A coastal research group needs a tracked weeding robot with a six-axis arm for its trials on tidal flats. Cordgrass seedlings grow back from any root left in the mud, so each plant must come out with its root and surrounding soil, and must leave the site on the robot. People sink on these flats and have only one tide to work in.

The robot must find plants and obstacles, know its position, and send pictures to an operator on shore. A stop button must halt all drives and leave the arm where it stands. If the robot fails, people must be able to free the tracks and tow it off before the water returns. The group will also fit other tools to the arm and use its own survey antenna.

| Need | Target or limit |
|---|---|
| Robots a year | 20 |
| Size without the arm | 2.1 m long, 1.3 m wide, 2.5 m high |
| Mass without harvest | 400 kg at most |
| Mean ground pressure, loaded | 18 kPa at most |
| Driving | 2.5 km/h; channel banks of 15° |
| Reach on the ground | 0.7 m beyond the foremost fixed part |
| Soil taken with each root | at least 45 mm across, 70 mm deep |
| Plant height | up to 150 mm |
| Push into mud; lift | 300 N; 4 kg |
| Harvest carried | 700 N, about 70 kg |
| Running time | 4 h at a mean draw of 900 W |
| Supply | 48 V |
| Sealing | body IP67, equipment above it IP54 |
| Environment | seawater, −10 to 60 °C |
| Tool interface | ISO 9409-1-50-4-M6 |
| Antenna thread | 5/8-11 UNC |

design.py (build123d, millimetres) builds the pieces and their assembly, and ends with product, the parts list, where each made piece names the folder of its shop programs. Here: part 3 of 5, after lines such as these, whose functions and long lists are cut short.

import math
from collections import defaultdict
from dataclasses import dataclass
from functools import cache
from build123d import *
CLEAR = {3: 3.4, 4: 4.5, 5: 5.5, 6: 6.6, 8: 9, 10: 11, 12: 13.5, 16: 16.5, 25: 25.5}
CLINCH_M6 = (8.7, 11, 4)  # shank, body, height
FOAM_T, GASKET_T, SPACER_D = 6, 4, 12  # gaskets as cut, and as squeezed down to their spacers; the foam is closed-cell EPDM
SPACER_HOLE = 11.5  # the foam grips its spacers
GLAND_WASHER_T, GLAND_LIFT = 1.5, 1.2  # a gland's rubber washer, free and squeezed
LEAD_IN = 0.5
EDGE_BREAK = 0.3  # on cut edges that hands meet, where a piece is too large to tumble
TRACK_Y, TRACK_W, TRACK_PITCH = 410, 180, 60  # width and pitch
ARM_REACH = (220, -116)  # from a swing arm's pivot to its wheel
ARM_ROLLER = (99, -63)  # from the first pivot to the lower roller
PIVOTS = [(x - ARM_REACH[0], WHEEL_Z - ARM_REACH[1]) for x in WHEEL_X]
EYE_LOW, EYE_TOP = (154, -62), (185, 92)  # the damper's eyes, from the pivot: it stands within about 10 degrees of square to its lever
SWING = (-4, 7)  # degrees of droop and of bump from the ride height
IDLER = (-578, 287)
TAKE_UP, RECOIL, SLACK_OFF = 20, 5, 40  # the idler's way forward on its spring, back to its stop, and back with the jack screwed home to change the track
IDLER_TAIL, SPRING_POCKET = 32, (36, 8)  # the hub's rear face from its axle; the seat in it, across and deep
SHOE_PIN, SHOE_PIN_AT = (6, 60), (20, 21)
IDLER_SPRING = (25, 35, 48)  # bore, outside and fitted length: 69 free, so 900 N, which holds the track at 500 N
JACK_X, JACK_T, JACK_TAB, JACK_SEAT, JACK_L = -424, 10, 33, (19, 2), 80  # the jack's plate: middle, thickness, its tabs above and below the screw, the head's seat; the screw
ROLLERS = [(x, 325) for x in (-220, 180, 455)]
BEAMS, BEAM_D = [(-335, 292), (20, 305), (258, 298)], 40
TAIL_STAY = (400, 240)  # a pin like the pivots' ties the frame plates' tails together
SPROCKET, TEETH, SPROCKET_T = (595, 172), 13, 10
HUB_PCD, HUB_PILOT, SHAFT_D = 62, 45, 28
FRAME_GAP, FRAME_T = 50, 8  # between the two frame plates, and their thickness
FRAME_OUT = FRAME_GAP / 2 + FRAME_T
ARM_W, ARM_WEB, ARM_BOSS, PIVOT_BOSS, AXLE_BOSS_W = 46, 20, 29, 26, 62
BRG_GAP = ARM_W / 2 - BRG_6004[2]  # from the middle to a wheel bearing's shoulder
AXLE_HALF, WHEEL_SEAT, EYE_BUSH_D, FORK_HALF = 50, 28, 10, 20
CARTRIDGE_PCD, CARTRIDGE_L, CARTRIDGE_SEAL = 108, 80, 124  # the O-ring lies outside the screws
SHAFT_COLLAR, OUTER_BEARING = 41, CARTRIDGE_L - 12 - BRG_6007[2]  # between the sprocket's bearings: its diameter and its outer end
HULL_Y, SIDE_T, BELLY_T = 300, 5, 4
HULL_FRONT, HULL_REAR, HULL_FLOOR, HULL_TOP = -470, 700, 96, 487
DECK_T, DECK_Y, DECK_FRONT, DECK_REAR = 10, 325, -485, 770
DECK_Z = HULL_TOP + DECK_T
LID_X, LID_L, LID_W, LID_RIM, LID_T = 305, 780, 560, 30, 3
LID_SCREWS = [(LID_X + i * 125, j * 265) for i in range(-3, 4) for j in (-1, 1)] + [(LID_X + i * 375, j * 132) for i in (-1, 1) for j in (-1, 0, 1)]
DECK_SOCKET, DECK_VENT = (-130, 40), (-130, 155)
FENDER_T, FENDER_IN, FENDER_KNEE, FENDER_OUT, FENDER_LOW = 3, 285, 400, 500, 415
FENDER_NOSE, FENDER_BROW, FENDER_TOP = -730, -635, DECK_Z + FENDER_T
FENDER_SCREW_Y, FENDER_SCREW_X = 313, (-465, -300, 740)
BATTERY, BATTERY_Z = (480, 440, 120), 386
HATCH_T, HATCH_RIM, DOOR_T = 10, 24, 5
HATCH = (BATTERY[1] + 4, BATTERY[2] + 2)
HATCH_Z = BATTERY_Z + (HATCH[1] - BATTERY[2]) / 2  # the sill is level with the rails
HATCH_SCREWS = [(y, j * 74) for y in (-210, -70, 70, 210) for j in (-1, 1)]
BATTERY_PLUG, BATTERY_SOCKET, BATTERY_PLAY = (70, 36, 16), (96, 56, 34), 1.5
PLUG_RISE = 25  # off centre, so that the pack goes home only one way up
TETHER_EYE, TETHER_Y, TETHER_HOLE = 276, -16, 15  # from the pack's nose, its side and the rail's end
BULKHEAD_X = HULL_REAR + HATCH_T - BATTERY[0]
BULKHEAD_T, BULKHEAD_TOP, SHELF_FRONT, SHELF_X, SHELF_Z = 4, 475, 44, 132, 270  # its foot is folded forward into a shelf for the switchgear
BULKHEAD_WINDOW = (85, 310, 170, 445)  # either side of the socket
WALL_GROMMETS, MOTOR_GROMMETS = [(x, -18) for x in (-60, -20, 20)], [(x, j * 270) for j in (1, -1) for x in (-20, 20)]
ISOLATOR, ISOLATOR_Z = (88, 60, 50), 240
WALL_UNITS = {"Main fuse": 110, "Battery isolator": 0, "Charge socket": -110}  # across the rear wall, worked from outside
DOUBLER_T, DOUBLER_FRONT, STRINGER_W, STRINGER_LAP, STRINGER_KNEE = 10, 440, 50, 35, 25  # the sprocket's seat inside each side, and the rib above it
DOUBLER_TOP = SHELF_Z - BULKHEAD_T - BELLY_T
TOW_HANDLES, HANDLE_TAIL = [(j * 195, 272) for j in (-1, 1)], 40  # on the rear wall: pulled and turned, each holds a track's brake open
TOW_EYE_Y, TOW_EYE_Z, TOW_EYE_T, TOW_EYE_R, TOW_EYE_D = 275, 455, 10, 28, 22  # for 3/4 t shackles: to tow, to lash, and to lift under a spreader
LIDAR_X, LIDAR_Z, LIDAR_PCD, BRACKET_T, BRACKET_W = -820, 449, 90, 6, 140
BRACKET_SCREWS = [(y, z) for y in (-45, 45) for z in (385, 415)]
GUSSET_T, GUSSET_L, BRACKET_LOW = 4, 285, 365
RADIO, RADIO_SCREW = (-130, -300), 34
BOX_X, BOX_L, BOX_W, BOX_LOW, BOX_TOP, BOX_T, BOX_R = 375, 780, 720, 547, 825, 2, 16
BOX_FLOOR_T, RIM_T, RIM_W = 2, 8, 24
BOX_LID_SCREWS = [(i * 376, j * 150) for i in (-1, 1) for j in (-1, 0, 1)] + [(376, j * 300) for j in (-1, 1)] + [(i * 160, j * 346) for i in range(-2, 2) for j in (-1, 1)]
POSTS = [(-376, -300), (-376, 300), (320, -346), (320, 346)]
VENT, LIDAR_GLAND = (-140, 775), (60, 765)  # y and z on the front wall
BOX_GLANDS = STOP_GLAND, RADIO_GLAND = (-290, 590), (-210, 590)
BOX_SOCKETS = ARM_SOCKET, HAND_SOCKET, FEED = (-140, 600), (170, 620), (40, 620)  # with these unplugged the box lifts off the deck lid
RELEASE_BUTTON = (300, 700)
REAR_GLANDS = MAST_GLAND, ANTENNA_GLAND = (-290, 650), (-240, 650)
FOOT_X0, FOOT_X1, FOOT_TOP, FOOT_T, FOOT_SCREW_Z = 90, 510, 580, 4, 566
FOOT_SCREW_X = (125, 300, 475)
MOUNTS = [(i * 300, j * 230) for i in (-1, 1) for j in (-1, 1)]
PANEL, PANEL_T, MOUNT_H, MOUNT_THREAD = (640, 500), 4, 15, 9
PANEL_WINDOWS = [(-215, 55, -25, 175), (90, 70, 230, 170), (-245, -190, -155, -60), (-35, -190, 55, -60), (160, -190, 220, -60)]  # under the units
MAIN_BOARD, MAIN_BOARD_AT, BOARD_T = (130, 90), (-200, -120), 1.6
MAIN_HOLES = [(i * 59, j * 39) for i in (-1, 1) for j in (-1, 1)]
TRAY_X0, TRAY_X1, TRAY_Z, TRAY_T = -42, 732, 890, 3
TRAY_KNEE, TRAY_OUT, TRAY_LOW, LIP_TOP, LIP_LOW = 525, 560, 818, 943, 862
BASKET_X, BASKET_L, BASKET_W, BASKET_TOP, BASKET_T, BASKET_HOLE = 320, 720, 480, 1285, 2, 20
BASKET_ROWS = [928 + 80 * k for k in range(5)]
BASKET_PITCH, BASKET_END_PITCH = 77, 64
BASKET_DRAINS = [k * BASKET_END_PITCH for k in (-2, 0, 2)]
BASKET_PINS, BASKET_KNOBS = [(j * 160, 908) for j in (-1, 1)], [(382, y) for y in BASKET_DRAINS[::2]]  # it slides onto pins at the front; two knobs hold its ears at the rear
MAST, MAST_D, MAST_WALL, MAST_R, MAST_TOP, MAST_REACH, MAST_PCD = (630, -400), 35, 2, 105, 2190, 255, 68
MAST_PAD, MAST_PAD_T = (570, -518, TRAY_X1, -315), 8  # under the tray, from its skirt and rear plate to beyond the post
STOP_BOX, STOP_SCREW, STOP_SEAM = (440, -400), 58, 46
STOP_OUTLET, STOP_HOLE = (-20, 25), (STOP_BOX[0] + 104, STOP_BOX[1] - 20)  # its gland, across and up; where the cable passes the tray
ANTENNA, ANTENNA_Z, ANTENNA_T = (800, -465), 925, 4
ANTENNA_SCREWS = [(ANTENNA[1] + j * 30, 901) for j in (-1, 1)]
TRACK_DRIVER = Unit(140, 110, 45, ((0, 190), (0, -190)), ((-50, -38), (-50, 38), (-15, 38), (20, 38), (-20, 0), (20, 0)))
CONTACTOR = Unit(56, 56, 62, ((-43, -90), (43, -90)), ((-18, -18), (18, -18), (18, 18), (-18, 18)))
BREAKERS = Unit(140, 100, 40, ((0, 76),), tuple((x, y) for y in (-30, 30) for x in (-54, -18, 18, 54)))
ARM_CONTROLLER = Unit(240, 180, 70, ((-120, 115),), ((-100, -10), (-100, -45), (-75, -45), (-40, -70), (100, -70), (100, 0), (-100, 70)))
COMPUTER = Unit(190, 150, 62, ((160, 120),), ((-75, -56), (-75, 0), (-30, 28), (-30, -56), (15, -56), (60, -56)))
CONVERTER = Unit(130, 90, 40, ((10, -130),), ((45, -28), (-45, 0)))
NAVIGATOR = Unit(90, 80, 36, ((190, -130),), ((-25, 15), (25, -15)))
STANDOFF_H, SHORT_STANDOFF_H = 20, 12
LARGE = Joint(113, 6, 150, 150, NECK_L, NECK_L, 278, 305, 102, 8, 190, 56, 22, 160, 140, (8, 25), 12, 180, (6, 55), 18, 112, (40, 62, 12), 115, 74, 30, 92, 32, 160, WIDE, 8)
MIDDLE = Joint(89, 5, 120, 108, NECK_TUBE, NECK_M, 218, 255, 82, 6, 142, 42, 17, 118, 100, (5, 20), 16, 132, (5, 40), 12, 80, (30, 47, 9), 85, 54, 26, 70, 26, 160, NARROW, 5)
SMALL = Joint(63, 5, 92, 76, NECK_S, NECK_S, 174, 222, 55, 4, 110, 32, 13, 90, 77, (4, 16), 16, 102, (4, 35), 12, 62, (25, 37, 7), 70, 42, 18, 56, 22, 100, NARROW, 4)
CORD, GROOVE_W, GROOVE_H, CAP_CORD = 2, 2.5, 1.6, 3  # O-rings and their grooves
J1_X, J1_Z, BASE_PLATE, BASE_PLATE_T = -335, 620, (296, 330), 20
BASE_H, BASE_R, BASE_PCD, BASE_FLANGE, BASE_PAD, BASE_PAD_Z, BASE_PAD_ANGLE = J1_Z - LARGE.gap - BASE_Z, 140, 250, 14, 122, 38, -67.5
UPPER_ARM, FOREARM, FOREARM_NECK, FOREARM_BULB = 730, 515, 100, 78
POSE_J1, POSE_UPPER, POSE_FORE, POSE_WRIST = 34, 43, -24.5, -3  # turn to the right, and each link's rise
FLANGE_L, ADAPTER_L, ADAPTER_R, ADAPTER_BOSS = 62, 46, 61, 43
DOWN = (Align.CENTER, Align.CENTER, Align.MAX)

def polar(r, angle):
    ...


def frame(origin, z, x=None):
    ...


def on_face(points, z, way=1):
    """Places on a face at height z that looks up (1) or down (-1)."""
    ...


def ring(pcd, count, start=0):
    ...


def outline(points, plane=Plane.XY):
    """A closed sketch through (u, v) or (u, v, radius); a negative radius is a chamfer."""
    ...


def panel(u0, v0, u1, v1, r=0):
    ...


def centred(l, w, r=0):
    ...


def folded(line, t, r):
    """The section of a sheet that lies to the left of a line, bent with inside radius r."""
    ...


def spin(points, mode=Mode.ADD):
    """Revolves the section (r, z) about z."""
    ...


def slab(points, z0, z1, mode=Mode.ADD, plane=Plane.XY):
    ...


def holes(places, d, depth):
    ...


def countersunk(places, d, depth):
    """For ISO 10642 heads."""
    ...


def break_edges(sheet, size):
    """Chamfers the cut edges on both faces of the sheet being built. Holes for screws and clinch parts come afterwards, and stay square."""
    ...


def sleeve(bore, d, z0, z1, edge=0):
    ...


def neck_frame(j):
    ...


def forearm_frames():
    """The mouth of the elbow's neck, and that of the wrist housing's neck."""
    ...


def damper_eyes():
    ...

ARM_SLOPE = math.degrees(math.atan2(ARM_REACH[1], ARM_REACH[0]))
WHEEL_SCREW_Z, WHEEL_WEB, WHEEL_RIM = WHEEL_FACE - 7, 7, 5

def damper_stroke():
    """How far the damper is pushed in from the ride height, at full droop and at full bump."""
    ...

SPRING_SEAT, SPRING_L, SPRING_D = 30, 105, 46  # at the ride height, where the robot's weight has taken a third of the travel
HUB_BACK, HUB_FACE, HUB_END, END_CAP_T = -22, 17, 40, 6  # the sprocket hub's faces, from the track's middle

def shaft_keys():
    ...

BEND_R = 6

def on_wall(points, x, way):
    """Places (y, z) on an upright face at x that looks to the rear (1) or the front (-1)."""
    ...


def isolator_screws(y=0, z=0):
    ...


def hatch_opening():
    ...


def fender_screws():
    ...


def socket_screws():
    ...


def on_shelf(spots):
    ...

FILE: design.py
def shelf_screws():
    return on_shelf([s for u in (TRACK_DRIVER, CONTACTOR, BREAKERS) for s in u.screws()])


def socket_seats():
    """The socket's screws go in from the battery's side, through the hatch."""
    return on_wall([(y, BATTERY_Z + PLUG_RISE) for y, _ in socket_screws()], BULKHEAD_X, 1)


@cache
def make_bulkhead():
    inside, low = HULL_Y - SIDE_T, SHELF_Z - BULKHEAD_T
    with BuildPart() as p:
        slab(folded([(SHELF_FRONT, low), (BULKHEAD_X, low), (BULKHEAD_X, BULKHEAD_TOP)], BULKHEAD_T, BEND_R), -inside, inside, plane=Plane.XZ)
        slab([(y, z + BATTERY_Z + PLUG_RISE, r) for y, z, r in centred(BATTERY_PLUG[0] + 10, BATTERY_PLUG[1] + 10, 6)], BULKHEAD_X - BULKHEAD_T, BULKHEAD_X, Mode.SUBTRACT, Plane.YZ)
        holes(on_shelf(WALL_GROMMETS + MOTOR_GROMMETS), 20, BULKHEAD_T)
        holes(shelf_screws(), 4, BULKHEAD_T)
        countersunk(socket_seats(), 5, BULKHEAD_T)
        for j in (-1, 1):
            slab([(j * y, z, r) for y, z, r in panel(*BULKHEAD_WINDOW, 20)], BULKHEAD_X - BULKHEAD_T, BULKHEAD_X, Mode.SUBTRACT, Plane.YZ)
    return p.part


RAIL_L = HULL_REAR - BELLY_T - BULKHEAD_X


@cache
def make_battery_rail():
    low, high, web = -BATTERY[2] / 2 - 3, BATTERY[2] / 2 + BATTERY_PLAY + 3.5, BATTERY_PLAY + 3
    with BuildPart() as p:
        slab(folded([(-30, low), (web, low), (web, high), (-30, high)], 3, 3), 0, RAIL_L, plane=Plane.YZ)
        holes(on_face([(x, TETHER_Y) for x in (TETHER_HOLE, RAIL_L - TETHER_HOLE)], high), 6, 3)  # for the pack's tether
    return p.part


@cache
def make_hatch(t=DOOR_T, hole=CLEAR[6], window=False, edge=EDGE_BREAK):
    with BuildPart() as p:
        slab(centred(HATCH[0] + 2 * HATCH_RIM, HATCH[1] + 2 * HATCH_RIM, 10), 0, t)
        if window:
            slab(hatch_opening(), 0, t, Mode.SUBTRACT)
        break_edges(p, edge)
        holes(on_face(HATCH_SCREWS, t), hole, t)
    return p.part


def make_hatch_frame(edge=EDGE_BREAK):
    return make_hatch(HATCH_T, CLINCH_M6[0], True, edge)


def make_hatch_gasket():
    """It also presses the battery into its socket."""
    return make_hatch(FOAM_T, SPACER_HOLE, edge=0)


@cache
def make_battery():
    l, w, h = BATTERY
    with BuildPart() as p:
        slab(centred(w, h, 5), 0, l, plane=Plane.YZ)
        chamfer(p.faces().sort_by(Axis.X)[0].edges(), 4)  # it leads the pack over sill and rails
        slab([(y, z + PLUG_RISE, r) for y, z, r in centred(*BATTERY_PLUG[:2], 5)], -BATTERY_PLUG[2], 0, plane=Plane.YZ)
        slab(panel(TETHER_EYE, w / 2 + TETHER_Y - 8, l, w / 2), h / 2 - 10, h / 2, Mode.SUBTRACT)  # the tether lies here
        for y in (-w / 4, w / 4):  # two handles, each a bar across a pocket
            slab(panel(y - 62, -42, y + 62, 42, 12), l - 48, l, Mode.SUBTRACT, Plane.YZ)
            with Locations((l - 10, y, 0)):
                Cylinder(8, 124, rotation=(90, 0, 0))
    return p.part


@cache
def make_battery_socket():
    """The battery plugs into it as it slides home; z = 0 is the bulkhead's face."""
    l, w, h = BATTERY_SOCKET
    with BuildPart() as p:
        slab(centred(l + 28, w, 4), 0, 12)
        slab(centred(l, w, 4), 12, h)
        slab(centred(BATTERY_PLUG[0] + 4, BATTERY_PLUG[1] + 4, 6), 0, BATTERY_PLUG[2] - BULKHEAD_T, Mode.SUBTRACT)
        holes(on_face(socket_screws(), 12), 5, 12)
    return p.part


@cache
def make_isolator_gasket():
    with BuildPart() as p:
        slab(centred(*ISOLATOR[:2], 6), 0, FOAM_T)
        holes(on_face([(0, 0)], FOAM_T), 30, FOAM_T)
        holes(on_face(isolator_screws(), FOAM_T), SPACER_HOLE, FOAM_T)
    return p.part


@cache
def make_isolator(cap=0):
    """The isolator with its knob; the fuse holder and the charge socket have the same flange, and a screw cap of that height."""
    with BuildPart() as p:
        slab(centred(*ISOLATOR[:2], 6), -ISOLATOR[2], 0)
        spin([(0, 0), (14, 0), (14, 14), (0, 14)])
        if cap:
            spin([(0, 14), (13, 14), (13, 15), (14.5, 15), (14.5, 14 + cap, 2), (0, 14 + cap)])
        else:
            slab(centred(10, 26, 3), 14, 34)
        holes(on_face(isolator_screws(), 0), 5, 12)
    return p.part


@cache
def make_fender(side, edge=EDGE_BREAK):
    t, r, gap = FENDER_T, 4, 0.5
    drop = FENDER_TOP - FENDER_LOW
    with BuildPart() as nose:
        slab(folded([(FENDER_BROW + 30, FENDER_TOP), (FENDER_BROW, FENDER_TOP), (FENDER_NOSE, FENDER_LOW)], t, r), -FENDER_OUT, -FENDER_IN, plane=Plane.XZ)
        lean = Vector(FENDER_NOSE - FENDER_BROW, 0, -drop).normalized()
        face, run = Plane((FENDER_BROW, 0, FENDER_TOP), lean, lean.cross(Vector(0, 1, 0))), math.hypot(FENDER_BROW - FENDER_NOSE, drop)
        slab([(-40, FENDER_KNEE - 3), (5, FENDER_KNEE - 3), (run, FENDER_OUT - 3 - gap), (run + 1, FENDER_OUT + 9), (-40, FENDER_OUT + 9)], -40, 40, Mode.SUBTRACT, face)
    with BuildPart() as p:
        slab(folded([(FENDER_OUT, FENDER_LOW), (FENDER_KNEE, FENDER_TOP), (FENDER_IN, FENDER_TOP)], t, r), FENDER_NOSE - 5, DECK_REAR, plane=Plane.YZ)
        lean = Vector(0, FENDER_OUT - FENDER_KNEE, -drop).normalized()
        face, run = Plane((0, FENDER_KNEE, FENDER_TOP), (1, 0, 0), Vector(1, 0, 0).cross(lean)), math.hypot(FENDER_OUT - FENDER_KNEE, drop)
        slab([(FENDER_NOSE - 9, -200), (FENDER_BROW + 3, -200), (FENDER_BROW + 3, 5), (FENDER_NOSE + 3 + gap, run), (FENDER_NOSE - 9, run + 1)], -100, 40, Mode.SUBTRACT, face)
        add(nose.part)
        break_edges(p, edge)
        holes(on_face([(x, FENDER_SCREW_Y) for x in fender_screws()], FENDER_TOP), CLEAR[6], t)
        if side < 0:
            mirror(about=Plane.XZ, mode=Mode.REPLACE)
    return p.part

@cache
def make_lidar_bracket(edge=EDGE_BREAK):
    with BuildPart() as p:
        slab(folded([(HULL_FRONT, BRACKET_LOW), (HULL_FRONT, LIDAR_Z), (LIDAR_X - BRACKET_W, LIDAR_Z)], BRACKET_T, 10), -BRACKET_W / 2, BRACKET_W / 2, plane=Plane.XZ)
        slab(panel(LIDAR_X - BRACKET_W / 2, -BRACKET_W / 2, HULL_FRONT + 90, BRACKET_W / 2, BRACKET_W / 2), 300, LIDAR_Z, Mode.INTERSECT)
        for y in (-30, 30):
            slab(panel(-715, y - 7, -560, y + 7, 7), LIDAR_Z - BRACKET_T, LIDAR_Z, Mode.SUBTRACT)
        break_edges(p, edge)
        holes([Pos(LIDAR_X, 0) * h for h in on_face(ring(LIDAR_PCD, 4, 45), LIDAR_Z)], CLEAR[6], BRACKET_T)
        holes(on_wall(BRACKET_SCREWS, HULL_FRONT, 1), CLEAR[6], BRACKET_T)
    return p.part


@cache
def make_lidar_gusset():
    """From the corner under the bracket: x to the rear, y up."""
    depth = LIDAR_Z - BRACKET_T - BRACKET_LOW - 4
    with BuildPart() as p:
        slab([(0, 0, -12), (-GUSSET_L, 0), (-GUSSET_L, -8, 3), (-14, -depth, 6), (0, -depth)], 0, GUSSET_T)
    return p.part


@cache
def make_lidar(window):
    with BuildPart() as p:
        if window:
            spin(sleeve(120, 134, 18, 78))
        else:
            spin([(0, 0), (70, 0, -2), (70, 18), (60, 18), (60, 78), (70, 78), (70, 104, 12), (0, 108)])
            holes(on_face(ring(LIDAR_PCD, 4, 45), 0, -1), 6, 14)
    return p.part


@cache
def make_radio():
    with BuildPart() as p:
        rows = [(0, 88, 226, 24), (5, 88, 226, 24)]
        loft([outline(centred(l, w, r), Plane.XY.offset(z)) for z, l, w, r in rows], ruled=True)
        rows = [(5, 54, 220, 20), (30, 44, 204, 18), (110, 42, 194, 18), (205, 40, 190, 17), (224, 26, 168, 11)]
        loft([outline(centred(l, w, r), Plane.XY.offset(z)) for z, l, w, r in rows], ruled=True)
        holes(on_face([(i * RADIO_SCREW, -FENDER_SCREW_Y - RADIO[1]) for i in (-1, 1)], 5), CLEAR[6], 5)
        for z in (170, 190):  # vents
            slab(panel(-76, z, 76, z + 7), -30, -17.5, Mode.SUBTRACT, Plane.YZ)
        for j in (-1, 1):  # the seam between its two shells
            slab([(j * 106, 22), (j * 101, 30), (j * 96, 110), (j * 94, 205), (j * 83, 223), (0, 223), (0, 230), (j * 115, 230), (j * 115, 22)], -0.6, 0.6, Mode.SUBTRACT, Plane.YZ)
    return p.part


# ================================================================ control box, tray, basket and mast
def foot_screws():
    return [frame((x - BOX_X, j * BOX_W / 2, FOOT_SCREW_Z), (0, j, 0)) for j in (-1, 1) for x in FOOT_SCREW_X]


@cache
def make_box_wall(front, edge=EDGE_BREAK):
    """Half of the box's wall, about the box's middle; the halves are welded at the sides."""
    way, seam = (-1 if front else 1), 25
    with BuildPart() as p:
        slab(folded([(seam, -way * BOX_W / 2), (way * BOX_L / 2, -way * BOX_W / 2), (way * BOX_L / 2, way * BOX_W / 2), (seam, way * BOX_W / 2)], BOX_T, BOX_R - BOX_T), BOX_LOW, BOX_TOP)
        break_edges(p, edge)
        holes(on_wall([VENT, LIDAR_GLAND, RELEASE_BUTTON, *BOX_GLANDS] if front else REAR_GLANDS, way * BOX_L / 2, way), CLEAR[16], BOX_T)
        if front:
            holes(on_wall(BOX_SOCKETS, -BOX_L / 2, -1), CLEAR[25], BOX_T)
        holes(foot_screws(), CLINCH_M6[0], BOX_T)
    return p.part


def box_inside():
    return centred(BOX_L - 2 * BOX_T, BOX_W - 2 * BOX_T, BOX_R - BOX_T)


def rim_opening():
    return centred(BOX_L - 2 * (BOX_T + RIM_W), BOX_W - 2 * (BOX_T + RIM_W), 20)


@cache
def make_box_floor():
    with BuildPart() as p:
        slab(box_inside(), 0, BOX_FLOOR_T)
        holes(on_face(MOUNTS, BOX_FLOOR_T), 6, BOX_FLOOR_T)  # for clinch studs
    return p.part


@cache
def make_box_rim():
    with BuildPart() as p:
        slab(box_inside(), 0, RIM_T)
        slab(rim_opening(), 0, RIM_T, Mode.SUBTRACT)
        holes(on_face(BOX_LID_SCREWS + POSTS, RIM_T), CLINCH_M6[0], RIM_T)
    return p.part


@cache
def make_box_lid(t=LID_T, window=False, edge=EDGE_BREAK):
    with BuildPart() as p:
        slab(centred(BOX_L, BOX_W, BOX_R), 0, t)
        break_edges(p, edge)
        holes(on_face(BOX_LID_SCREWS + POSTS, t), SPACER_HOLE if window else CLEAR[6], t)
        if window:
            slab(rim_opening(), 0, t, Mode.SUBTRACT)
    return p.part


def make_box_gasket():
    return make_box_lid(FOAM_T, True, edge=0)


@cache
def make_box_foot(edge=EDGE_BREAK):
    """About the middle of its length."""
    half, out = (FOOT_X1 - FOOT_X0) / 2, BOX_W / 2 + FOOT_T
    with BuildPart() as p:
        slab(folded([(FENDER_SCREW_Y - 16, FENDER_TOP), (out, FENDER_TOP), (out, FOOT_TOP)], FOOT_T, BEND_R), -half, half, plane=Plane.YZ)
        break_edges(p, edge)
        along = [x - FOOT_X0 - half for x in FOOT_SCREW_X]
        holes(on_face([(x, FENDER_SCREW_Y) for x in along], FENDER_TOP + FOOT_T), CLEAR[6], FOOT_T)
        holes([frame((x, out, FOOT_SCREW_Z), (0, 1, 0)) for x in along], CLEAR[6], FOOT_T)
    return p.part


def main_board_posts():
    return [(MAIN_BOARD_AT[0] + x, MAIN_BOARD_AT[1] + y) for x, y in MAIN_HOLES]


@cache
def make_electronics_plate():
    with BuildPart() as p:
        slab(centred(*PANEL, 10), 0, PANEL_T)
        holes(on_face(MOUNTS, PANEL_T), CLEAR[6], PANEL_T)
        holes(on_face([s for u in (ARM_CONTROLLER, COMPUTER, CONVERTER, NAVIGATOR) for s in u.screws()], PANEL_T), 4, PANEL_T)
        holes(on_face(main_board_posts(), PANEL_T), 3, PANEL_T)
        for window in PANEL_WINDOWS:
            slab(panel(*window, 15), 0, PANEL_T, Mode.SUBTRACT)
    return p.part


@cache
def make_main_board():
    with BuildPart() as p:
        slab(centred(*MAIN_BOARD), 0, BOARD_T)
        holes(on_face(MAIN_HOLES, BOARD_T), 3.2, BOARD_T)
    return p.part


@cache
def make_rubber_mount():
    with BuildPart() as p:
        spin([(3, 0), (12.5, 0), (12.5, MOUNT_H), (3, MOUNT_H), (3, MOUNT_H + 13, -0.6), (0, MOUNT_H + 13), (0, MOUNT_THREAD), (3, MOUNT_THREAD)])
    return p.part


def post_l():
    return TRAY_Z - TRAY_T - BOX_TOP - GASKET_T - LID_T


@cache
def make_tray_post():
    with BuildPart() as p:
        spin(sleeve(CLEAR[6], 28, 0, post_l(), LEAD_IN))
    return p.part


def mast_screws():
    return [(MAST[0] + x, MAST[1] + y) for x, y in ring(MAST_PCD, 4, 45)]


def tray_nuts():
    return [(BASKET_X + x, y) for x, y in BASKET_KNOBS] + [(STOP_BOX[0] + i * STOP_SCREW, STOP_BOX[1]) for i in (-1, 1)]


@cache
def make_tray(edge=EDGE_BREAK):
    with BuildPart() as p:
        slab(folded([(TRAY_OUT, TRAY_LOW), (TRAY_KNEE, TRAY_Z), (-TRAY_KNEE, TRAY_Z), (-TRAY_OUT, TRAY_LOW)], TRAY_T, 4), TRAY_X0, TRAY_X1, plane=Plane.YZ)
        break_edges(p, edge)
        holes(on_face(tray_nuts(), TRAY_Z), CLINCH_M6[0], TRAY_T)
        holes(on_face([(BOX_X + x, y) for x, y in POSTS] + mast_screws(), TRAY_Z), CLEAR[6], TRAY_T)
        holes(on_face([STOP_HOLE], TRAY_Z), 12, TRAY_T)
    return p.part


@cache
def make_tray_end(rear, edge=EDGE_BREAK):
    half = [(TRAY_OUT - 6, TRAY_LOW), (TRAY_OUT + 2, TRAY_LOW + 3), (TRAY_KNEE - 10, LIP_TOP, 4)]
    with BuildPart() as p:
        slab([(TRAY_KNEE + 6, LIP_LOW, 6), *half, *[(-y, *rest) for y, *rest in half[::-1]], (-TRAY_KNEE - 6, LIP_LOW, 6)], 0, TRAY_T)
        break_edges(p, edge)
        holes(on_face(ANTENNA_SCREWS if rear else BASKET_PINS, TRAY_T), CLEAR[6] if rear else 6, TRAY_T)
    return p.part


@cache
def make_basket(edge=EDGE_BREAK):
    """Floor and long sides, about the basket's middle."""
    half, y = BASKET_L / 2 - BASKET_T, BASKET_W / 2
    with BuildPart() as p:
        slab(folded([(-y, BASKET_TOP), (-y, TRAY_Z), (y, TRAY_Z), (y, BASKET_TOP)], BASKET_T, 3), -half, half, plane=Plane.YZ)
        holes([frame((k * BASKET_PITCH, y, z), (0, 1, 0)) for k in range(-4, 5) for z in BASKET_ROWS], BASKET_HOLE, BASKET_W)
        for x, v in BASKET_KNOBS:  # the ears pass through the rear end's drains
            slab([(half, v - 17), (x + 14, v - 17, 6), (x + 14, v + 17, 6), (half, v + 17)], TRAY_Z, TRAY_Z + BASKET_T)
        break_edges(p, edge)
        holes(on_face(BASKET_KNOBS, TRAY_Z + BASKET_T), CLEAR[8], BASKET_T)
    return p.part


@cache
def make_basket_end(edge=EDGE_BREAK):
    y = BASKET_W / 2
    with BuildPart() as p:
        slab([(-y, TRAY_Z, 5), (y, TRAY_Z, 5), (y, BASKET_TOP), (-y, BASKET_TOP)], 0, BASKET_T)
        holes(on_face([(k * BASKET_END_PITCH, z) for k in range(-3, 4) for z in BASKET_ROWS], BASKET_T), BASKET_HOLE, BASKET_T)
        for v in BASKET_DRAINS:
            slab(panel(v - 20, TRAY_Z - 5, v + 20, TRAY_Z + 10, 4), 0, BASKET_T, Mode.SUBTRACT)
        break_edges(p, edge)
        holes(on_face(BASKET_PINS, BASKET_T), 7.5, BASKET_T)
    return p.part


@cache
def make_mast_pad():
    with BuildPart() as p:
        x0, y0, x1, y1 = MAST_PAD
        slab([(x0, y0, 10), (x1, y0), (x1, y1), (x0, y1, 70)], 0, MAST_PAD_T)
        holes(on_face(mast_screws(), MAST_PAD_T), 6, MAST_PAD_T)
        holes(on_face([(BOX_X + POSTS[2][0], POSTS[2][1])], MAST_PAD_T), 38, MAST_PAD_T)  # welded to the tray round the post too
    return p.part


@cache
def make_mast_foot():
    with BuildPart() as p:
        spin([(14, 0), (44, 0), (44, 8, -1), (22, 8, 1), (22, 40, -1), (MAST_D / 2 + 0.15, 40, -LEAD_IN), (MAST_D / 2 + 0.15, 8), (14, 8)])
        holes(on_face(ring(MAST_PCD, 4, 45), 8), CLEAR[6], 8)
    return p.part


MAST_L = MAST_TOP - TRAY_Z - 8
MAST_CABLE_Z, HOOD_SCREW = 60, 20


@cache
def make_mast():
    with BuildPart() as p:
        with BuildLine(Plane.XZ) as path:
            FilletPolyline((0, 0), (0, MAST_L), (-MAST_REACH, MAST_L), radius=MAST_R)
        with BuildSketch():
            Circle(MAST_D / 2)
            Circle(MAST_D / 2 - MAST_WALL, mode=Mode.SUBTRACT)
        sweep(path=path.wire())
        holes([frame((MAST_D / 2, 0, MAST_CABLE_Z), (1, 0, 0))], 12, 6)
        holes([frame((HOOD_SCREW - MAST_REACH, MAST_D / 2, MAST_L), (0, 1, 0))], CLEAR[6], MAST_D)
    return p.part


@cache
def make_camera_hood():
    """About the mast's end, which enters from +x."""
    with BuildPart() as p:
        slab([(-52, -44), (-46, -44), (-42, -21), (42, -21), (42, 22, 4), (-30, 22, 10)], -28, 28, plane=Plane.XZ)
        holes([frame((42, 0, 0), (1, 0, 0))], MAST_D + 0.4, 42)
        holes([frame((0, 0, 0), (1, 0, 0))], 20, 24)
        holes(on_face([(-14, 0)], 0), 14, 22)  # the camera's cable
        holes([frame((HOOD_SCREW, 28, 0), (0, 1, 0))], CLEAR[6], 56)
        holes(on_face([(-14, -19), (-14, 19)], 23), CLEAR[4], 45)
        holes(on_face([(-14, -19), (-14, 19)], 23), 8, 36)
    return p.part


@cache
def make_mast_camera():
    with BuildPart() as p:
        slab(panel(-40, -27, 42, 27, 5), -25, 0)
        with Locations((-14, 0, -25)):
            Cylinder(8, 28, align=DOWN)
        holes(on_face([(-14, -19), (-14, 19)], 0), 4, 10)
    return p.part


@cache
def make_stop_box():
    with BuildPart() as p:
        slab(centred(2 * STOP_SCREW + 16, 70, 6), 0, 4)
        slab(centred(100, 70, 6), 4, STOP_SEAM)
        with Locations(frame((50, *STOP_OUTLET), (1, 0, 0))):  # the cable's gland
            add(Solid.revolve(outline([(0, 0), (11, 0), (11, 5), (8, 5), (8, 8), (10, 8), (10, 20), (7, 25), (0, 25)], Plane.XZ), 360, Axis.Z))
        holes(on_face([(-STOP_SCREW, 0), (STOP_SCREW, 0)], 4), CLEAR[6], 4)
    return p.part


@cache
def make_stop_lid():
    with BuildPart() as p:
        slab(centred(72, 66, 6), STOP_SEAM, 86)
        fillet(p.faces().sort_by(Axis.Z)[-1].edges(), 3)
        holes(on_face([(i * 28, j * 25) for i in (-1, 1) for j in (-1, 1)], 86), 7, 5)  # over its screws
    return p.part


@cache
def make_stop_button():
    with BuildPart() as p:
        spin([(0, 86), (14, 86), (14, 104), (24, 104), (24, 126, 9), (0, 128)])
    return p.part


@cache
def make_antenna_bracket():
    x, y = ANTENNA
    with BuildPart() as p:
        slab(folded([(x + 45, ANTENNA_Z), (TRAY_X1 + TRAY_T, ANTENNA_Z), (TRAY_X1 + TRAY_T, 870)], ANTENNA_T, 5), -y - 45, -y + 45, plane=Plane.XZ)
        holes(on_wall(ANTENNA_SCREWS, TRAY_X1 + TRAY_T, -1), CLINCH_M6[0], ANTENNA_T)
        holes(on_face([(x + u, y + v) for u, v in ring(70, 3)], ANTENNA_Z), CLEAR[6], ANTENNA_T)
        holes(on_face([ANTENNA], ANTENNA_Z), 30, ANTENNA_T)  # well clear of the cable
    return p.part


@cache
def make_antenna_stand():
    """Round foot with a hollow 5/8-11 UNC post."""
    with BuildPart() as p:
        spin([(4.5, 0), (64, 0), (64, 12, 4), (24, 20), (16, 26), (16, 112), (7.95, 112), (7.95, 128), (4.5, 128)])
        holes(on_face(ring(70, 3), 0, -1), 6, 20)
        holes(on_face(ring(100, 3, 60), 0, -1), 9, 20)  # for other mounts
    return p.part


@cache
def make_antenna():
    with BuildPart() as p:
        with BuildSketch(Plane.XZ):
            with BuildLine():
                Polyline((0, 118), (0, 20), (7.95, 20), (7.95, 0), (44, 0), (62, 40), (126, 56), (132, 60), (132, 62), (129, 62), (129, 66), (132, 66), (132, 68))  # the dome's seam
                Spline((132, 68), (80, 100), (0, 118), tangents=((-0.6, 0.8), (-1, 0)))
            make_face()
        revolve(axis=Axis.Z)
        holes([frame((*polar(70, -75), 22), (*polar(1, -75), -0.4))], 16, 22)  # its second socket
    return p.part


# ================================================================ where each copy stands, what it moves with, and how it goes in
X, Y, Z = Vector(1, 0, 0), Vector(0, 1, 0), Vector(0, 0, 1)
SCREW_NAMES = {"ISO4762": "Cap screw", "ISO7380": "Button screw", "ISO10642": "Countersunk screw", "ISO4017": "Hexagon bolt"}
CAP, BUTTON, SUNK, HEXAGON = SCREW_NAMES
LOCKED, GEAR_SCREW, DRY = ", thread lock", ", class 12.9, thread lock", ""  # dry: with a lock nut, on plastics, and on covers that are opened
PATCHED = ", nylon patch"  # DIN 267-28: it stays where it is set, and can be set again
places, bodies, rolling = defaultdict(list), defaultdict(list, chassis=[]), []
joins, joints, couples, loops, stops, springs, drives, cables, order = [], [], [], [], [], [], [], [], []


def xyz(v):
    return [round(c, 6) for c in v]


def point(at, x=0, y=0, z=0):
    return (at * Pos(x, y, z)).position


def axis(at, way=Z):
    return point(at, *way) - at.position


def copy(piece, at, body="chassis"):
    places[piece].append(at)
    bodies[body].append(f"{piece}-{len(places[piece])}")
    return bodies[body][-1]


def step(steps, names, way=None, travel=60, **more):
    steps.append({"put": list(names), **({"from": xyz(way), "travel": travel} if way else {}), **more})


def put(steps, piece, at, way=None, travel=60, body="chassis", join=None, **more):
    """One step for a copy, or for a list of copies; join: (the other copy, how)."""
    names = [copy(piece, a, body) for a in (at if isinstance(at, list) else [at])]
    step(steps, names, way, travel, **more)
    joins.extend([name, *join] for name in names if join)
    return names if isinstance(at, list) else names[0]


def group(steps, name, inner, way, travel=60, **more):
    steps.append({"group": name, "steps": inner})
    step(steps, ["@" + name], way, travel, **more)


def screws(steps, kind, d, length, seats, body="chassis", then=(), note=LOCKED):
    """Screws at places that look out of the work: a step for each direction. then: the rest of their way, inside a shell."""
    by_way = defaultdict(list)
    for seat in seats:
        by_way[tuple(xyz(axis(seat)))].append(seat)
    for way, some in by_way.items():
        put(steps, f"{SCREW_NAMES[kind]} M{d}x{length}{note}", some, body=body, **({"path": [xyz(Vector(way) * 70), *then]} if then else {"way": Vector(way), "travel": length + 4}))


def on(at, seats):
    return [at * seat for seat in seats]


def hinge(name, parent, child, at, way, **more):
    joints.append({"name": name, "type": "hinge", "on": parent, "moves": child, "at": xyz(at), "axis": xyz(way), **more})


def bearing(steps, piece, at, way, travel, seat, shaft, fixed, turning, held="press"):
    """held: how the outer ring is joined to its seat, or None where it floats."""
    outer, inner = copy(f"{piece} outer ring", at, fixed), copy(f"{piece} inner ring", at, turning)
    step(steps, [outer, inner], way, travel)
    joins.extend([[inner, shaft, "press"]] + [[outer, seat, held]] * bool(held))


def following(piece):
    """The name that the next copy of a piece will get."""
    return f"{piece}-{len(places[piece]) + 1}"


def clinch(steps, sheet, seats, piece="Clinch nut M6"):
    """Clinch nuts on the faces at these places."""
    for seat in seats:
        put(steps, piece, seat, axis(seat), 8, join=(sheet, "press"))


def rim_nuts(steps, rim, middle, spots, z):
    """Closed nuts under the rim of an opening, so that no screw hole passes the gasket; each comes in through the opening."""
    for seat in on_face(spots, z, -1):
        inward = (Vector(middle, 0, z) - seat.position).normalized() * 60
        put(steps, "Blind clinch nut M6", seat, join=(rim, "press"), path=[[0, 0, -3], xyz(inward), [0, 0, 60]])


def gasket(steps, piece, face, spots, travel=20):
    """Foam, drawn as cut, with a spacer in each screw hole."""
    put(steps, piece, face * Pos(0, 0, (GASKET_T - FOAM_T) / 2), axis(face), travel)
    put(steps, "Gasket spacer", on(face, on_face(spots, 0)), axis(face), 10)


def glands(steps, piece, seats, washer="Gland washer", body="chassis"):
    put(steps, washer, [seat * Pos(0, 0, (GLAND_LIFT - GLAND_WASHER_T) / 2) for seat in seats], axis(seats[0]), 10, body)
    put(steps, piece, [seat * Pos(0, 0, GLAND_LIFT) for seat in seats], axis(seats[0]), 30, body)


def behind(seats, t):
    return [seat * Pos(0, 0, -t) * Rot(180, 0, 0) for seat in seats]


def fit_unit(steps, piece, u, plate):
    for x, y in u.places:
        put(steps, piece, plate * Pos(x, y), axis(plate), 40)
    screws(steps, BUTTON, 4, 8, on(plate, on_face(u.screws(), 4)))


def upright(y):
    """The frame of what is drawn in side view."""
    return Pos(0, y, 0) * Rot(90, 0, 0)


SHELF_FACE, SOCKET_FACE = Pos(SHELF_X, 0, SHELF_Z), frame((BULKHEAD_X - BULKHEAD_T, 0, BATTERY_Z + PLUG_RISE), -X, -Y)
HATCH_AT = frame((HULL_REAR, 0, HATCH_Z), X, Y)


def lay_hull():
    belly = put(order, "Hull belly", Location())
    clinch(order, belly, on_wall(BRACKET_SCREWS, HULL_FRONT + BELLY_T, 1), "Blind clinch nut M6")
    bulkhead = put(order, "Bulkhead", Location(), Z, 350)
    for s in (-1, 1):  # all of the hull's seams are TIG welds
        rail = put(order, "Battery rail", Pos(BULKHEAD_X, s * BATTERY[1] / 2, BATTERY_Z) if s > 0 else Pos(HULL_REAR - BELLY_T, s * BATTERY[1] / 2, BATTERY_Z) * Rot(0, 0, 180), Z, 200, join=(bulkhead, "weld"))
        joins.append([rail, belly, "weld"])
    sides, inside = [], HULL_Y - SIDE_T
    for s, name in ((-1, "left"), (1, "right")):  # the doubler is bolted to the side while it is welded, so that their holes stay in line
        inner = []
        sides.append(put(inner, "Hull side", upright(s * (inside + SIDE_T / 2) + SIDE_T / 2), join=(belly, "weld")))
        doubler = put(inner, "Drive doubler", upright(s * (inside - DOUBLER_T / 2) + DOUBLER_T / 2), -s * Y, 30, join=(sides[-1], "weld"))
        stringer = put(inner, "Hull stringer", frame((0, s * inside, DOUBLER_TOP + BELLY_T / 2), -s * Z, X), -s * Y, 30, join=(sides[-1], "weld"))
        group(order, f"{name} hull side", inner, s * Y, 100)
        joins.extend([[doubler, belly, "weld"], [stringer, belly, "weld"], [stringer, bulkhead, "weld"], [stringer, doubler, "weld"]])
    beams = put(order, "Cross beam", [upright(0) * Pos(*b) for b in BEAMS], -Y, 700)
    joins.extend([piece, side, "weld"] for side in sides for piece in (*beams, bulkhead))
    inner = []
    clinch(inner, put(inner, "Hatch frame", HATCH_AT, join=(belly, "weld")), on(HATCH_AT, on_face(HATCH_SCREWS, 0, -1)), "Blind clinch nut M6")  # welded round both its edges
    group(order, "hatch frame", inner, X, 30)
    deck = put(order, "Deck frame", Pos(0, 0, HULL_TOP), Z, 30, join=(belly, "weld"))
    joins.extend([deck, side, "weld"] for side in sides)
    for piece, way in (("Front tow eye", -X), ("Rear tow eye", X)):
        joins.extend([[eye, deck, "weld"] for eye in put(order, piece, [upright(j * TOW_EYE_Y) for j in (-1, 1)], way, 90, join=(belly, "weld"))])
    rim_nuts(order, deck, LID_X, LID_SCREWS, HULL_TOP)


def lay_switchgear():
    for seat in on_shelf(WALL_GROMMETS + MOTOR_GROMMETS):
        put(order, "Bulkhead grommet", seat, join=("Bulkhead-1", "snap"), path=[[0, 0, 30], [0, -seat.position.Y / 5, 0], [0, 0, 220]])
    for piece, u in (("Track driver", TRACK_DRIVER), ("Contactor", CONTACTOR), ("Breaker block", BREAKERS)):
        put(order, piece, [SHELF_FACE * Pos(*spot) for spot in u.places], Z, 250)
    put(order, "Button screw M4x8" + LOCKED, [seat * Pos(0, 0, 4) for seat in shelf_screws()], Z, 250)
    put(order, "Battery socket", SOCKET_FACE, path=[[-20, 0, 0], [0, 0, 140]])
    screws(order, SUNK, 5, 14, socket_seats())
    for piece, y in WALL_UNITS.items():
        inner, face = [], frame((HULL_REAR - BELLY_T - GASKET_T, y, ISOLATOR_Z), X, Y)
        put(inner, piece, face)  # the turn of knob and caps is not drawn
        gasket(inner, "Isolator gasket", face, isolator_screws(), 50)
        group(order, piece.lower(), inner, None, path=[[-75, 0, 0], [0, 0, 320]])
        screws(order, BUTTON, 5, 16, on_wall(isolator_screws(y, ISOLATOR_Z), HULL_REAR, 1))
    seats = on_wall(TOW_HANDLES, HULL_REAR, 1)
    glands(order, "Track brake handle", seats)
    for seat in behind(seats, BELLY_T):
        put(order, "Gland nut", seat, path=[[-90, 0, 0], [0, -seat.position.Y / 2, 0], [0, 0, 260]])


def lay_sprocket_drive(s, name):
    at, out, body = frame((SPROCKET[0], s * HULL_Y, SPROCKET[1]), s * Y, X), s * Y, f"{name} sprocket"
    motor = [copy("Gear motor", at * Pos(0, 0, -SIDE_T - DOUBLER_T)), copy("Gear motor output", at * Pos(0, 0, -SIDE_T - DOUBLER_T), body)]
    step(order, motor, path=[[0, -s * 150, 0], [0, 0, 420]])
    inner, cartridge = [], following("Bearing cartridge")
    shaft = put(inner, "Sprocket shaft", at, body=body)
    for z, way in ((0, -out), (OUTER_BEARING, out)):
        bearing(inner, "Sprocket bearing", at * Pos(0, 0, z), way, 110, cartridge, shaft, "chassis", body)
    put(inner, "Bearing cartridge", at, out, 160)
    put(inner, "Shaft seal", at * Pos(0, 0, CARTRIDGE_L - 7), out, 90, join=(cartridge, "press"))
    put(inner, "Cartridge O-ring", at * Pos(0, 0, 0.4 * CORD), -out, 95)
    put(inner, "Key", on(at, shaft_keys()), X, 15, body)
    group(order, f"{name} cartridge", inner, out, 100)
    put(order, "Bonded seal", on(at, on_face(ring(CARTRIDGE_PCD, 6), 12)), out, 10)
    screws(order, CAP, 8, 40, on(at, on_face(ring(CARTRIDGE_PCD, 6), 13)))
    at, inner = at * Pos(0, 0, TRACK_Y - HULL_Y), []
    put(inner, "Sprocket hub", at, body=body)
    sprocket = put(inner, "Sprocket", at, -out, 35, body)
    screws(inner, CAP, 8, 20, on(at, on_face(ring(HUB_PCD, 6), HUB_FACE)), body)
    group(order, body, inner, out, 75)
    put(order, "Shaft end cap", at * Pos(0, 0, HUB_END), out, 20, body)
    screws(order, CAP, 10, 25, [at * Pos(0, 0, HUB_END + END_CAP_T)], body)
    hinge(f"{name} track", "chassis", body, at.position, -Y)
    drives.append({"joint": f"{name} track", "by": motor, "rated": 150, "peak": 300, "speed": 385, "brake": True})
    return sprocket


def lay_axle(steps, at, seat, fixed, turning):
    """A live axle in its two bearings."""
    axle = following("Axle")
    bearing(steps, "Wheel bearing", at * Pos(0, 0, BRG_GAP), axis(at), 30, seat, axle, fixed, turning)
    put(steps, "Axle", at, -axis(at), 90, turning)
    bearing(steps, "Wheel bearing", at * Pos(0, 0, -ARM_W / 2), -axis(at), 45, seat, axle, fixed, turning)
    for face in on(at, on_face([(0, 0)], ARM_W / 2 + 0.5) + on_face([(0, 0)], -ARM_W / 2 - 0.5, -1)):
        put(steps, "Mud seal", face, axis(face), 35, fixed, (seat, "press"))
    hinge(turning, fixed, turning, at.position, -Y)


def lay_tensioner(steps, at, out, name, plate):
    """The spring keeps the track taut as the arms rise and gives for a stone; the jack sets it, and leaves RECOIL to the stop."""
    inner, jack, body, here = [], [], f"{name} idler slide", at * Pos(*IDLER)
    hub = put(inner, "Idler hub", here, body=body)
    put(inner, "Shoe pin", here * Pos(*SHOE_PIN_AT, -SHOE_PIN[1] / 2), out, 70, body, (hub, "press"))
    lay_axle(inner, here, hub, body, f"{name} idler")
    shoes = [put(inner, "Idler shoe", frame(here.position + way * ARM_W / 2, way, X), way, 20, body) for way in (-out, out)]
    floor = point(here, IDLER_TAIL - SPRING_POCKET[1])
    seat, abutment = frame(floor + X * IDLER_SPRING[2], -X, Z), frame(point(at, JACK_X + JACK_T / 2, IDLER[1]), -X, Y)
    spring = put(inner, "Idler spring", seat, X, 20)
    nut = put(jack, "Jack nut", seat)
    screws(jack, HEXAGON, 10, JACK_L, [frame(point(abutment, z=JACK_T - JACK_SEAT[1] + 6.4), X)], note=PATCHED)  # a spanner reaches its head through the frame plate's window
    group(inner, f"{name} jack", jack, X, 60)
    put(inner, "Jack plate", abutment, X, 20)
    group(steps, f"{name} tensioner", inner, out, 40)
    joints.append({"name": body, "type": "slide", "on": "chassis", "moves": body, "at": xyz(here.position), "axis": xyz(-X), "range": [-RECOIL, TAKE_UP]})
    stops.extend([{"joint": body, "at": -RECOIL, "between": [hub, nut]}, {"joint": body, "at": TAKE_UP, "between": [shoes[0], plate]}])
    springs.append({"copy": spring, "from": ["chassis", xyz(seat.position)], "to": [body, xyz(floor)]})


def lay_track_frame(s, name, sprocket):
    at, out, inner, wheels = upright(s * TRACK_Y), s * Y, [], []
    plate = {side: at * Pos(0, 0, FRAME_GAP / 2 if side * s < 0 else -FRAME_OUT) for side in (-1, 1)}
    first = put(inner, "Frame plate", plate[-1])
    put(inner, "Pivot pin", [at * Pos(*p) for p in (*PIVOTS, TAIL_STAY)], out, 20)
    put(inner, "Frame spacer", [at * Pos(*b) for b in BEAMS], out, 20)
    lay_tensioner(inner, at, out, name, first)
    wheels.append(("Idler", at * Pos(*IDLER) * Rot(0, 0, 180), f"{name} idler"))
    for k, spot in enumerate(ROLLERS, 1):
        hub_steps, body, here = [], f"{name} roller {k}", at * Pos(*spot)
        lay_axle(hub_steps, here, put(hub_steps, "Bearing hub", here), "chassis", body)
        group(inner, f"{body} hub", hub_steps, out, 40)
        wheels.append(("Roller", here, body))
    for k, (pivot, turn) in enumerate(zip(PIVOTS, (180, -15, -18, -30)), 1):
        arm_steps, body, here = [], f"{name} swing arm {k}", at * Pos(*pivot)
        arm = put(arm_steps, "Front swing arm" if k == 1 else "Swing arm", here * Rot(0, 0, ARM_SLOPE), body=body)
        for face in on(here, on_face([(0, 0)], ARM_W / 2) + on_face([(0, 0)], -ARM_W / 2, -1)):
            put(arm_steps, "Pivot bush", face, axis(face), 20, body, (arm, "press"))
        put(arm_steps, "Eye bush", here * Pos(*EYE_LOW, -ARM_WEB / 2), Y, 45, body, (arm, "press"))
        hinge(body, "chassis", body, here.position, -Y, range=list(SWING))
        for spot, piece, turning in [(ARM_REACH, "Road wheel", f"{name} wheel {k}")] + [(ARM_ROLLER, "Roller", f"{name} lower roller")] * (k == 1):
            lay_axle(arm_steps, here * Pos(*spot), arm, body, turning)
            wheels.append((piece, here * Pos(*spot) * Rot(0, 0, turn), turning))
        low, top = point(here, *EYE_LOW), point(here, *EYE_TOP)
        along, tube, rod = (top - low).normalized(), f"{name} damper {k}", f"{name} damper rod {k}"
        strut = frame(low, along, Y.cross(along))
        damper = "Front damper" if k == 1 else "Damper"
        parts = [copy(f"{damper} body", strut, tube), copy(f"{damper} rod", strut, rod), copy(f"{damper} spring", strut * Pos(0, 0, SPRING_SEAT), tube)]
        step(arm_steps, parts, along, 40)
        put(arm_steps, "Fork bolt" + LOCKED, frame(low + Y * FORK_HALF, Y), Y, 45, rod)
        group(inner, body, arm_steps, out, 70)
        hinge(tube, "chassis", tube, top, -Y, range=[-12, 12])
        joints.append({"name": rod, "type": "slide", "on": tube, "moves": rod, "at": xyz(low), "axis": xyz(along), "range": [round(stroke, 2) for stroke in damper_stroke()]})
        loops.append({"between": [rod, body], "at": xyz(low), "axis": xyz(-Y)})
        stops.extend({"joint": body, "at": angle, "between": parts[:2]} for angle in SWING)
        springs.append({"copy": parts[2], "from": [rod, xyz(point(strut, z=SPRING_SEAT))], "to": [tube, xyz(point(strut, z=SPRING_SEAT + SPRING_L))]})
    put(inner, "Frame plate", plate[1], out, 40)
    for way in (1, -1):
        seats = on(at, on_face([*PIVOTS, TAIL_STAY], way * FRAME_OUT, way))
        put(inner, "Pivot washer", seats, axis(seats[0]), 10)
        screws(inner, BUTTON, 8, 16, [seat * Pos(0, 0, 2) for seat in seats])
    screws(inner, CAP, 8, 80, on(at, on_face(damper_eyes(), -s * FRAME_OUT, -s)), note=DRY)
    put(inner, "Lock nut M8", on(at, on_face(damper_eyes(), s * FRAME_OUT, s)), -out, 20)
    outer = {}
    for piece, here, body in wheels:
        for way in (-1, 1):
            hub = here * frame((0, 0, way * ARM_W / 2), (0, 0, way), X)
            outer[body] = put(inner, piece, hub, axis(hub), 35, body)
            screws(inner, CAP, 8, *((25, [hub * Pos(0, 0, WHEEL_SEAT + 6)]) if piece == "Roller" else (45, [hub * Pos(0, 0, WHEEL_SCREW_Z)])), body)
    group(order, f"{name} track frame", inner, out, 220)
    seats = on(at, on_face(BEAMS, -s * FRAME_OUT, -s))
    put(order, "Beam washer", seats, out, 10)
    screws(order, CAP, 12, 90, [seat * Pos(0, 0, 3) for seat in seats])
    # the track is drawn at ride height; how it follows arms and idler is not
    track = put(order, "Track", at, in_place="wound")  # an endless loop: with the jack screwed home it is hooked on the sprocket, and its horns then pass over all the wheels
    rolling.extend([[f"{name} track", sprocket], [f"{name} wheel 1", outer[f"{name} wheel 1"]]])
    couples.extend({"follows": body, "drive": f"{name} track", "between": [wheel, sprocket], "belt": track} for body, wheel in outer.items())

def lay_deck():
    put(order, "Battery", Pos(BULKHEAD_X, 0, BATTERY_Z), X, 520)
    hatch = HATCH_AT * Pos(0, 0, HATCH_T)
    gasket(order, "Hatch gasket", hatch, HATCH_SCREWS, 80)
    put(order, "Hatch", hatch * Pos(0, 0, GASKET_T), X, 80)
    screws(order, BUTTON, 6, 25, on(hatch, on_face(HATCH_SCREWS, GASKET_T + DOOR_T)), note=DRY)
    gasket(order, "Deck gasket", Pos(0, 0, DECK_Z), LID_SCREWS)
    put(order, "Deck lid", Pos(0, 0, DECK_Z + GASKET_T), Z, 20)
    screws(order, BUTTON, 6, 25, on_face(LID_SCREWS, DECK_Z + GASKET_T + LID_T), note=DRY)
    glands(order, "Connector", on_face([DECK_SOCKET], DECK_Z), "Connector washer")
    glands(order, "Breather vent", on_face([DECK_VENT], DECK_Z))
    inner = []
    bracket = put(inner, "Lidar bracket", Location())
    put(inner, "Lidar gusset", [upright(y) * Pos(HULL_FRONT - BRACKET_T, LIDAR_Z - BRACKET_T) for y in (GUSSET_T + 2 - BRACKET_W / 2, BRACKET_W / 2 - 2)], -Z, 90, join=(bracket, "weld"))  # TIG
    step(inner, [copy(piece, Pos(LIDAR_X, 0, LIDAR_Z)) for piece in ("Lidar", "Lidar window")], Z, 30)
    screws(inner, BUTTON, 6, 16, on(Pos(LIDAR_X, 0), on_face(ring(LIDAR_PCD, 4, 45), LIDAR_Z - BRACKET_T, -1)))
    group(order, "lidar", inner, -X, 40)
    screws(order, BUTTON, 6, 16, on_wall(BRACKET_SCREWS, HULL_FRONT - BRACKET_T, -1))
    for s, piece in ((-1, "Left fender"), (1, "Right fender")):
        put(order, piece, Location(), Z, 120)
        put(order, "Box foot", Pos((FOOT_X0 + FOOT_X1) / 2, 0) * Rot(0, 0, 90 - 90 * s), Z, 30)
        bare = [x for x in fender_screws() if x not in FOOT_SCREW_X and (s > 0 or x in FENDER_SCREW_X)]
        screws(order, BUTTON, 6, 12, on_face([(x, s * FENDER_SCREW_Y) for x in bare], FENDER_TOP))
        screws(order, BUTTON, 6, 16, on_face([(x, s * FENDER_SCREW_Y) for x in FOOT_SCREW_X], FENDER_TOP + FOOT_T))
    put(order, "Radio", Pos(*RADIO, FENDER_TOP), Z, 30)
    screws(order, BUTTON, 6, 16, on_face([(RADIO[0] + i * RADIO_SCREW, -FENDER_SCREW_Y) for i in (-1, 1)], FENDER_TOP + 5), note=DRY)


BOX_AT = Pos(BOX_X, 0)
PANEL_FACE = BOX_AT * Pos(0, 0, BOX_LOW + BOX_FLOOR_T + MOUNT_H + PANEL_T)


def lay_box():
    inner, panel_steps = [], []
    floor = put(inner, "Box floor", BOX_AT * Pos(0, 0, BOX_LOW))
    put(inner, "Clinch stud M6", on(BOX_AT, on_face(MOUNTS, BOX_LOW)), -Z, 15, join=(floor, "press"))
    walls = [put(inner, piece, BOX_AT, way, 440, join=(floor, "weld")) for piece, way in (("Box front", -X), ("Box rear", X))]  # TIG
    rim = put(inner, "Box rim", BOX_AT * Pos(0, 0, BOX_TOP - RIM_T), Z, 20)
    joins.extend([[*walls, "weld"], *([rim, wall, "weld"] for wall in walls)])
    rim_nuts(inner, rim, BOX_X, [(BOX_X + x, y) for x, y in BOX_LID_SCREWS + POSTS], BOX_TOP - RIM_T)
    for seat in behind(on(BOX_AT, foot_screws()), BOX_T):
        put(inner, "Blind clinch nut M6", seat, join=(walls[seat.position.X > BOX_X + 25], "press"), path=[xyz(axis(seat) * 45), [0, 0, 290]])
    for piece, spots, way in (("Cable gland", [LIDAR_GLAND, *BOX_GLANDS], -1), ("Cable gland", REAR_GLANDS, 1), ("Breather vent", [VENT], -1), ("Brake release button", [RELEASE_BUTTON], -1)):
        seats = on_wall(spots, BOX_X + way * BOX_L / 2, way)
        glands(inner, piece, seats)
        put(inner, "Gland nut", behind(seats, BOX_T), path=[[-way * 50, 0, 0], [0, 0, 260]])
    seats = on_wall(BOX_SOCKETS, BOX_X - BOX_L / 2, -1)
    glands(inner, "Connector", seats, "Connector washer")
    put(inner, "Connector nut", behind(seats, BOX_T), path=[[50, 0, 0], [0, 0, 260]])
    put(inner, "Rubber mount", on(BOX_AT, on_face(MOUNTS, BOX_LOW + BOX_FLOOR_T)), Z, 290)
    put(panel_steps, "Electronics plate", PANEL_FACE * Pos(0, 0, -PANEL_T))
    for piece, u in (("Arm controller", ARM_CONTROLLER), ("Vision computer", COMPUTER), ("Converter", CONVERTER), ("Navigation unit", NAVIGATOR)):
        fit_unit(panel_steps, piece, u, PANEL_FACE)
    put(panel_steps, "Standoff", on(PANEL_FACE, on_face(main_board_posts(), 0)), Z, 10)
    put(panel_steps, "Main board", PANEL_FACE * Pos(*MAIN_BOARD_AT, STANDOFF_H), Z, 20)
    screws(panel_steps, CAP, 3, 8, on(PANEL_FACE, on_face(main_board_posts(), STANDOFF_H + BOARD_T)), note=DRY)
    group(inner, "electronics", panel_steps, Z, 280)
    put(inner, "Lock nut M6", on(PANEL_FACE, on_face(MOUNTS, 0)), Z, 280)
    group(order, "control box", inner, Z, 60)
    screws(order, BUTTON, 6, 12, [seat * Pos(0, 0, FOOT_T) for seat in on(BOX_AT, foot_screws())])
    gasket(order, "Box gasket", BOX_AT * Pos(0, 0, BOX_TOP), BOX_LID_SCREWS + POSTS)
    put(order, "Box lid", BOX_AT * Pos(0, 0, BOX_TOP + GASKET_T), Z, 20)
    screws(order, BUTTON, 6, 20, on(BOX_AT, on_face(BOX_LID_SCREWS, BOX_TOP + GASKET_T + LID_T)), note=DRY)


MAST_AT = Pos(*MAST, TRAY_Z + 8)
HOOD_AT = MAST_AT * Pos(-MAST_REACH, 0, MAST_L)


def lay_tray():
    put(order, "Tray post", on(BOX_AT, on_face(POSTS, BOX_TOP + GASKET_T + LID_T)), Z, 20)
    inner = []
    tray = put(inner, "Tray", Location())
    front = put(inner, "Tray front", frame((TRAY_X0 - TRAY_T, 0, 0), X, Y), -X, 20, join=(tray, "weld"))  # TIG
    rear = put(inner, "Tray rear", frame((TRAY_X1, 0, 0), X, Y), X, 20, join=(tray, "weld"))
    joins.append([put(inner, "Mast pad", Pos(0, 0, TRAY_Z - TRAY_T - MAST_PAD_T), -Z, 90, join=(tray, "weld")), rear, "weld"])
    put(inner, "Basket pin", on_wall(BASKET_PINS, TRAY_X0 - TRAY_T, 1), -X, 15, join=(front, "press"))
    put(inner, "Tray grommet", Pos(*STOP_HOLE, TRAY_Z), Z, 15, join=(tray, "snap"))
    clinch(inner, tray, on_face(tray_nuts(), TRAY_Z - TRAY_T, -1))
    antenna = []
    clinch(antenna, put(antenna, "Antenna bracket", Location()), on_wall(ANTENNA_SCREWS, TRAY_X1 + TRAY_T + ANTENNA_T, 1))
    put(antenna, "Antenna stand", Pos(*ANTENNA, ANTENNA_Z), Z, 20)
    screws(antenna, BUTTON, 6, 12, on(Pos(*ANTENNA), on_face(ring(70, 3), ANTENNA_Z - ANTENNA_T, -1)))
    group(inner, "antenna stand", antenna, X, 20)
    screws(inner, BUTTON, 6, 12, on_wall(ANTENNA_SCREWS, TRAY_X1, -1))
    group(order, "tray", inner, Z, 100)
    screws(order, CAP, 6, 80, on(BOX_AT, on_face(POSTS, TRAY_Z)))
    inner = []
    basket = put(inner, "Basket", Pos(BASKET_X, 0))
    for x, way in ((-BASKET_L / 2, -X), (BASKET_L / 2 - BASKET_T, X)):
        put(inner, "Basket end", frame((BASKET_X + x, 0, 0), X, Y), way, 20, join=(basket, "weld"))
    group(order, "basket", inner, None, path=[[10, 0, 0], [0, 0, 70]])
    put(order, "Basket knob", on(Pos(BASKET_X, 0), on_face(BASKET_KNOBS, TRAY_Z + BASKET_T)), Z, 20)
    step(order, [copy(piece, Pos(*STOP_BOX, TRAY_Z)) for piece in ("Stop button box", "Stop button lid", "Emergency stop button")], Z, 70)  # the button's 4 mm of travel is not drawn
    screws(order, BUTTON, 6, 12, on_face([(STOP_BOX[0] + i * STOP_SCREW, STOP_BOX[1]) for i in (-1, 1)], TRAY_Z + 4), note=DRY)
    inner, head = [], []
    foot = put(inner, "Mast foot", Pos(*MAST, TRAY_Z))
    mast = put(inner, "Mast", MAST_AT, Z, 50, join=(foot, "weld"))
    put(inner, "Mast grommet", MAST_AT * frame((MAST_D / 2, 0, MAST_CABLE_Z), X), X, 15, join=(mast, "snap"))
    put(head, "Camera hood", HOOD_AT)
    put(head, "Mast camera", HOOD_AT * Pos(0, 0, -21), -Z, 40)
    screws(head, CAP, 4, 16, on(HOOD_AT, on_face([(-14, -19), (-14, 19)], -13)))
    group(inner, "camera head", head, -X, 60)
    screws(inner, BUTTON, 6, 65, [HOOD_AT * frame((HOOD_SCREW, -28, 0), -Y)], note=DRY)
    put(inner, "Lock nut M6", HOOD_AT * frame((HOOD_SCREW, 28, 0), Y), Y, 20)
    group(order, "mast", inner, Z, 70)
    screws(order, BUTTON, 6, 18, on_face(mast_screws(), TRAY_Z + 8))
    put(order, "Antenna", Pos(*ANTENNA, ANTENNA_Z + 112), Z, 30)


def arm_frames():
    """Each housing's frame, the mouth that its output enters, and the frames of upper arm, forearm and hand."""
    ahead, left = Vector(polar(1, 180 - POSE_J1)), Vector(polar(1, 270 - POSE_J1))
    upper, fore, wrist = (ahead * math.cos(math.radians(a)) + Z * math.sin(math.radians(a)) for a in (POSE_UPPER, POSE_FORE, POSE_WRIST))
    down = left.cross(wrist)
    f = {1: frame((J1_X, 0, J1_Z), Z, left)}
    mouth = {1: Pos(J1_X, 0, J1_Z - LARGE.gap), 2: f[1] * neck_frame(LARGE)}
    f[2] = frame(point(mouth[2], z=LARGE.gap), left, upper)
    tube = f[2] * neck_frame(LARGE)
    f[3] = frame(point(f[2], UPPER_ARM, 0, LARGE.neck_z - MIDDLE.neck_z), left, -upper)
    forearm = frame(point(f[3], z=-MIDDLE.gap - FOREARM_NECK), left, fore)
    mouth[3] = forearm * forearm_frames()[0]
    f[4] = frame(point(forearm, FOREARM, 0, SMALL.neck_z), -left, -fore)
    for k, z, x in ((5, -wrist, -left), (6, -down, -wrist)):
        f[k] = frame(point(f[k - 1], z=-SMALL.gap - SMALL.neck_l) - z * SMALL.neck_z, z, x)
        mouth[k - 1] = f[k] * neck_frame(SMALL)
    mouth[6] = frame(point(f[6], z=-SMALL.gap), -down, wrist)
    return f, mouth, tube, forearm, frame(point(mouth[6], z=-FLANGE_L), down, wrist)


HOUSING_AT, MOUTH_AT, UPPER_AT, FORE_AT, HAND_AT = arm_frames()
SIZE_NAME = {LARGE: "Large", MIDDLE: "Middle", SMALL: "Small"}
ELBOW_BEND = POSE_UPPER - POSE_FORE
J1_ZERO = POSE_J1 + BASE_PAD_ANGLE  # opposite the base's gland
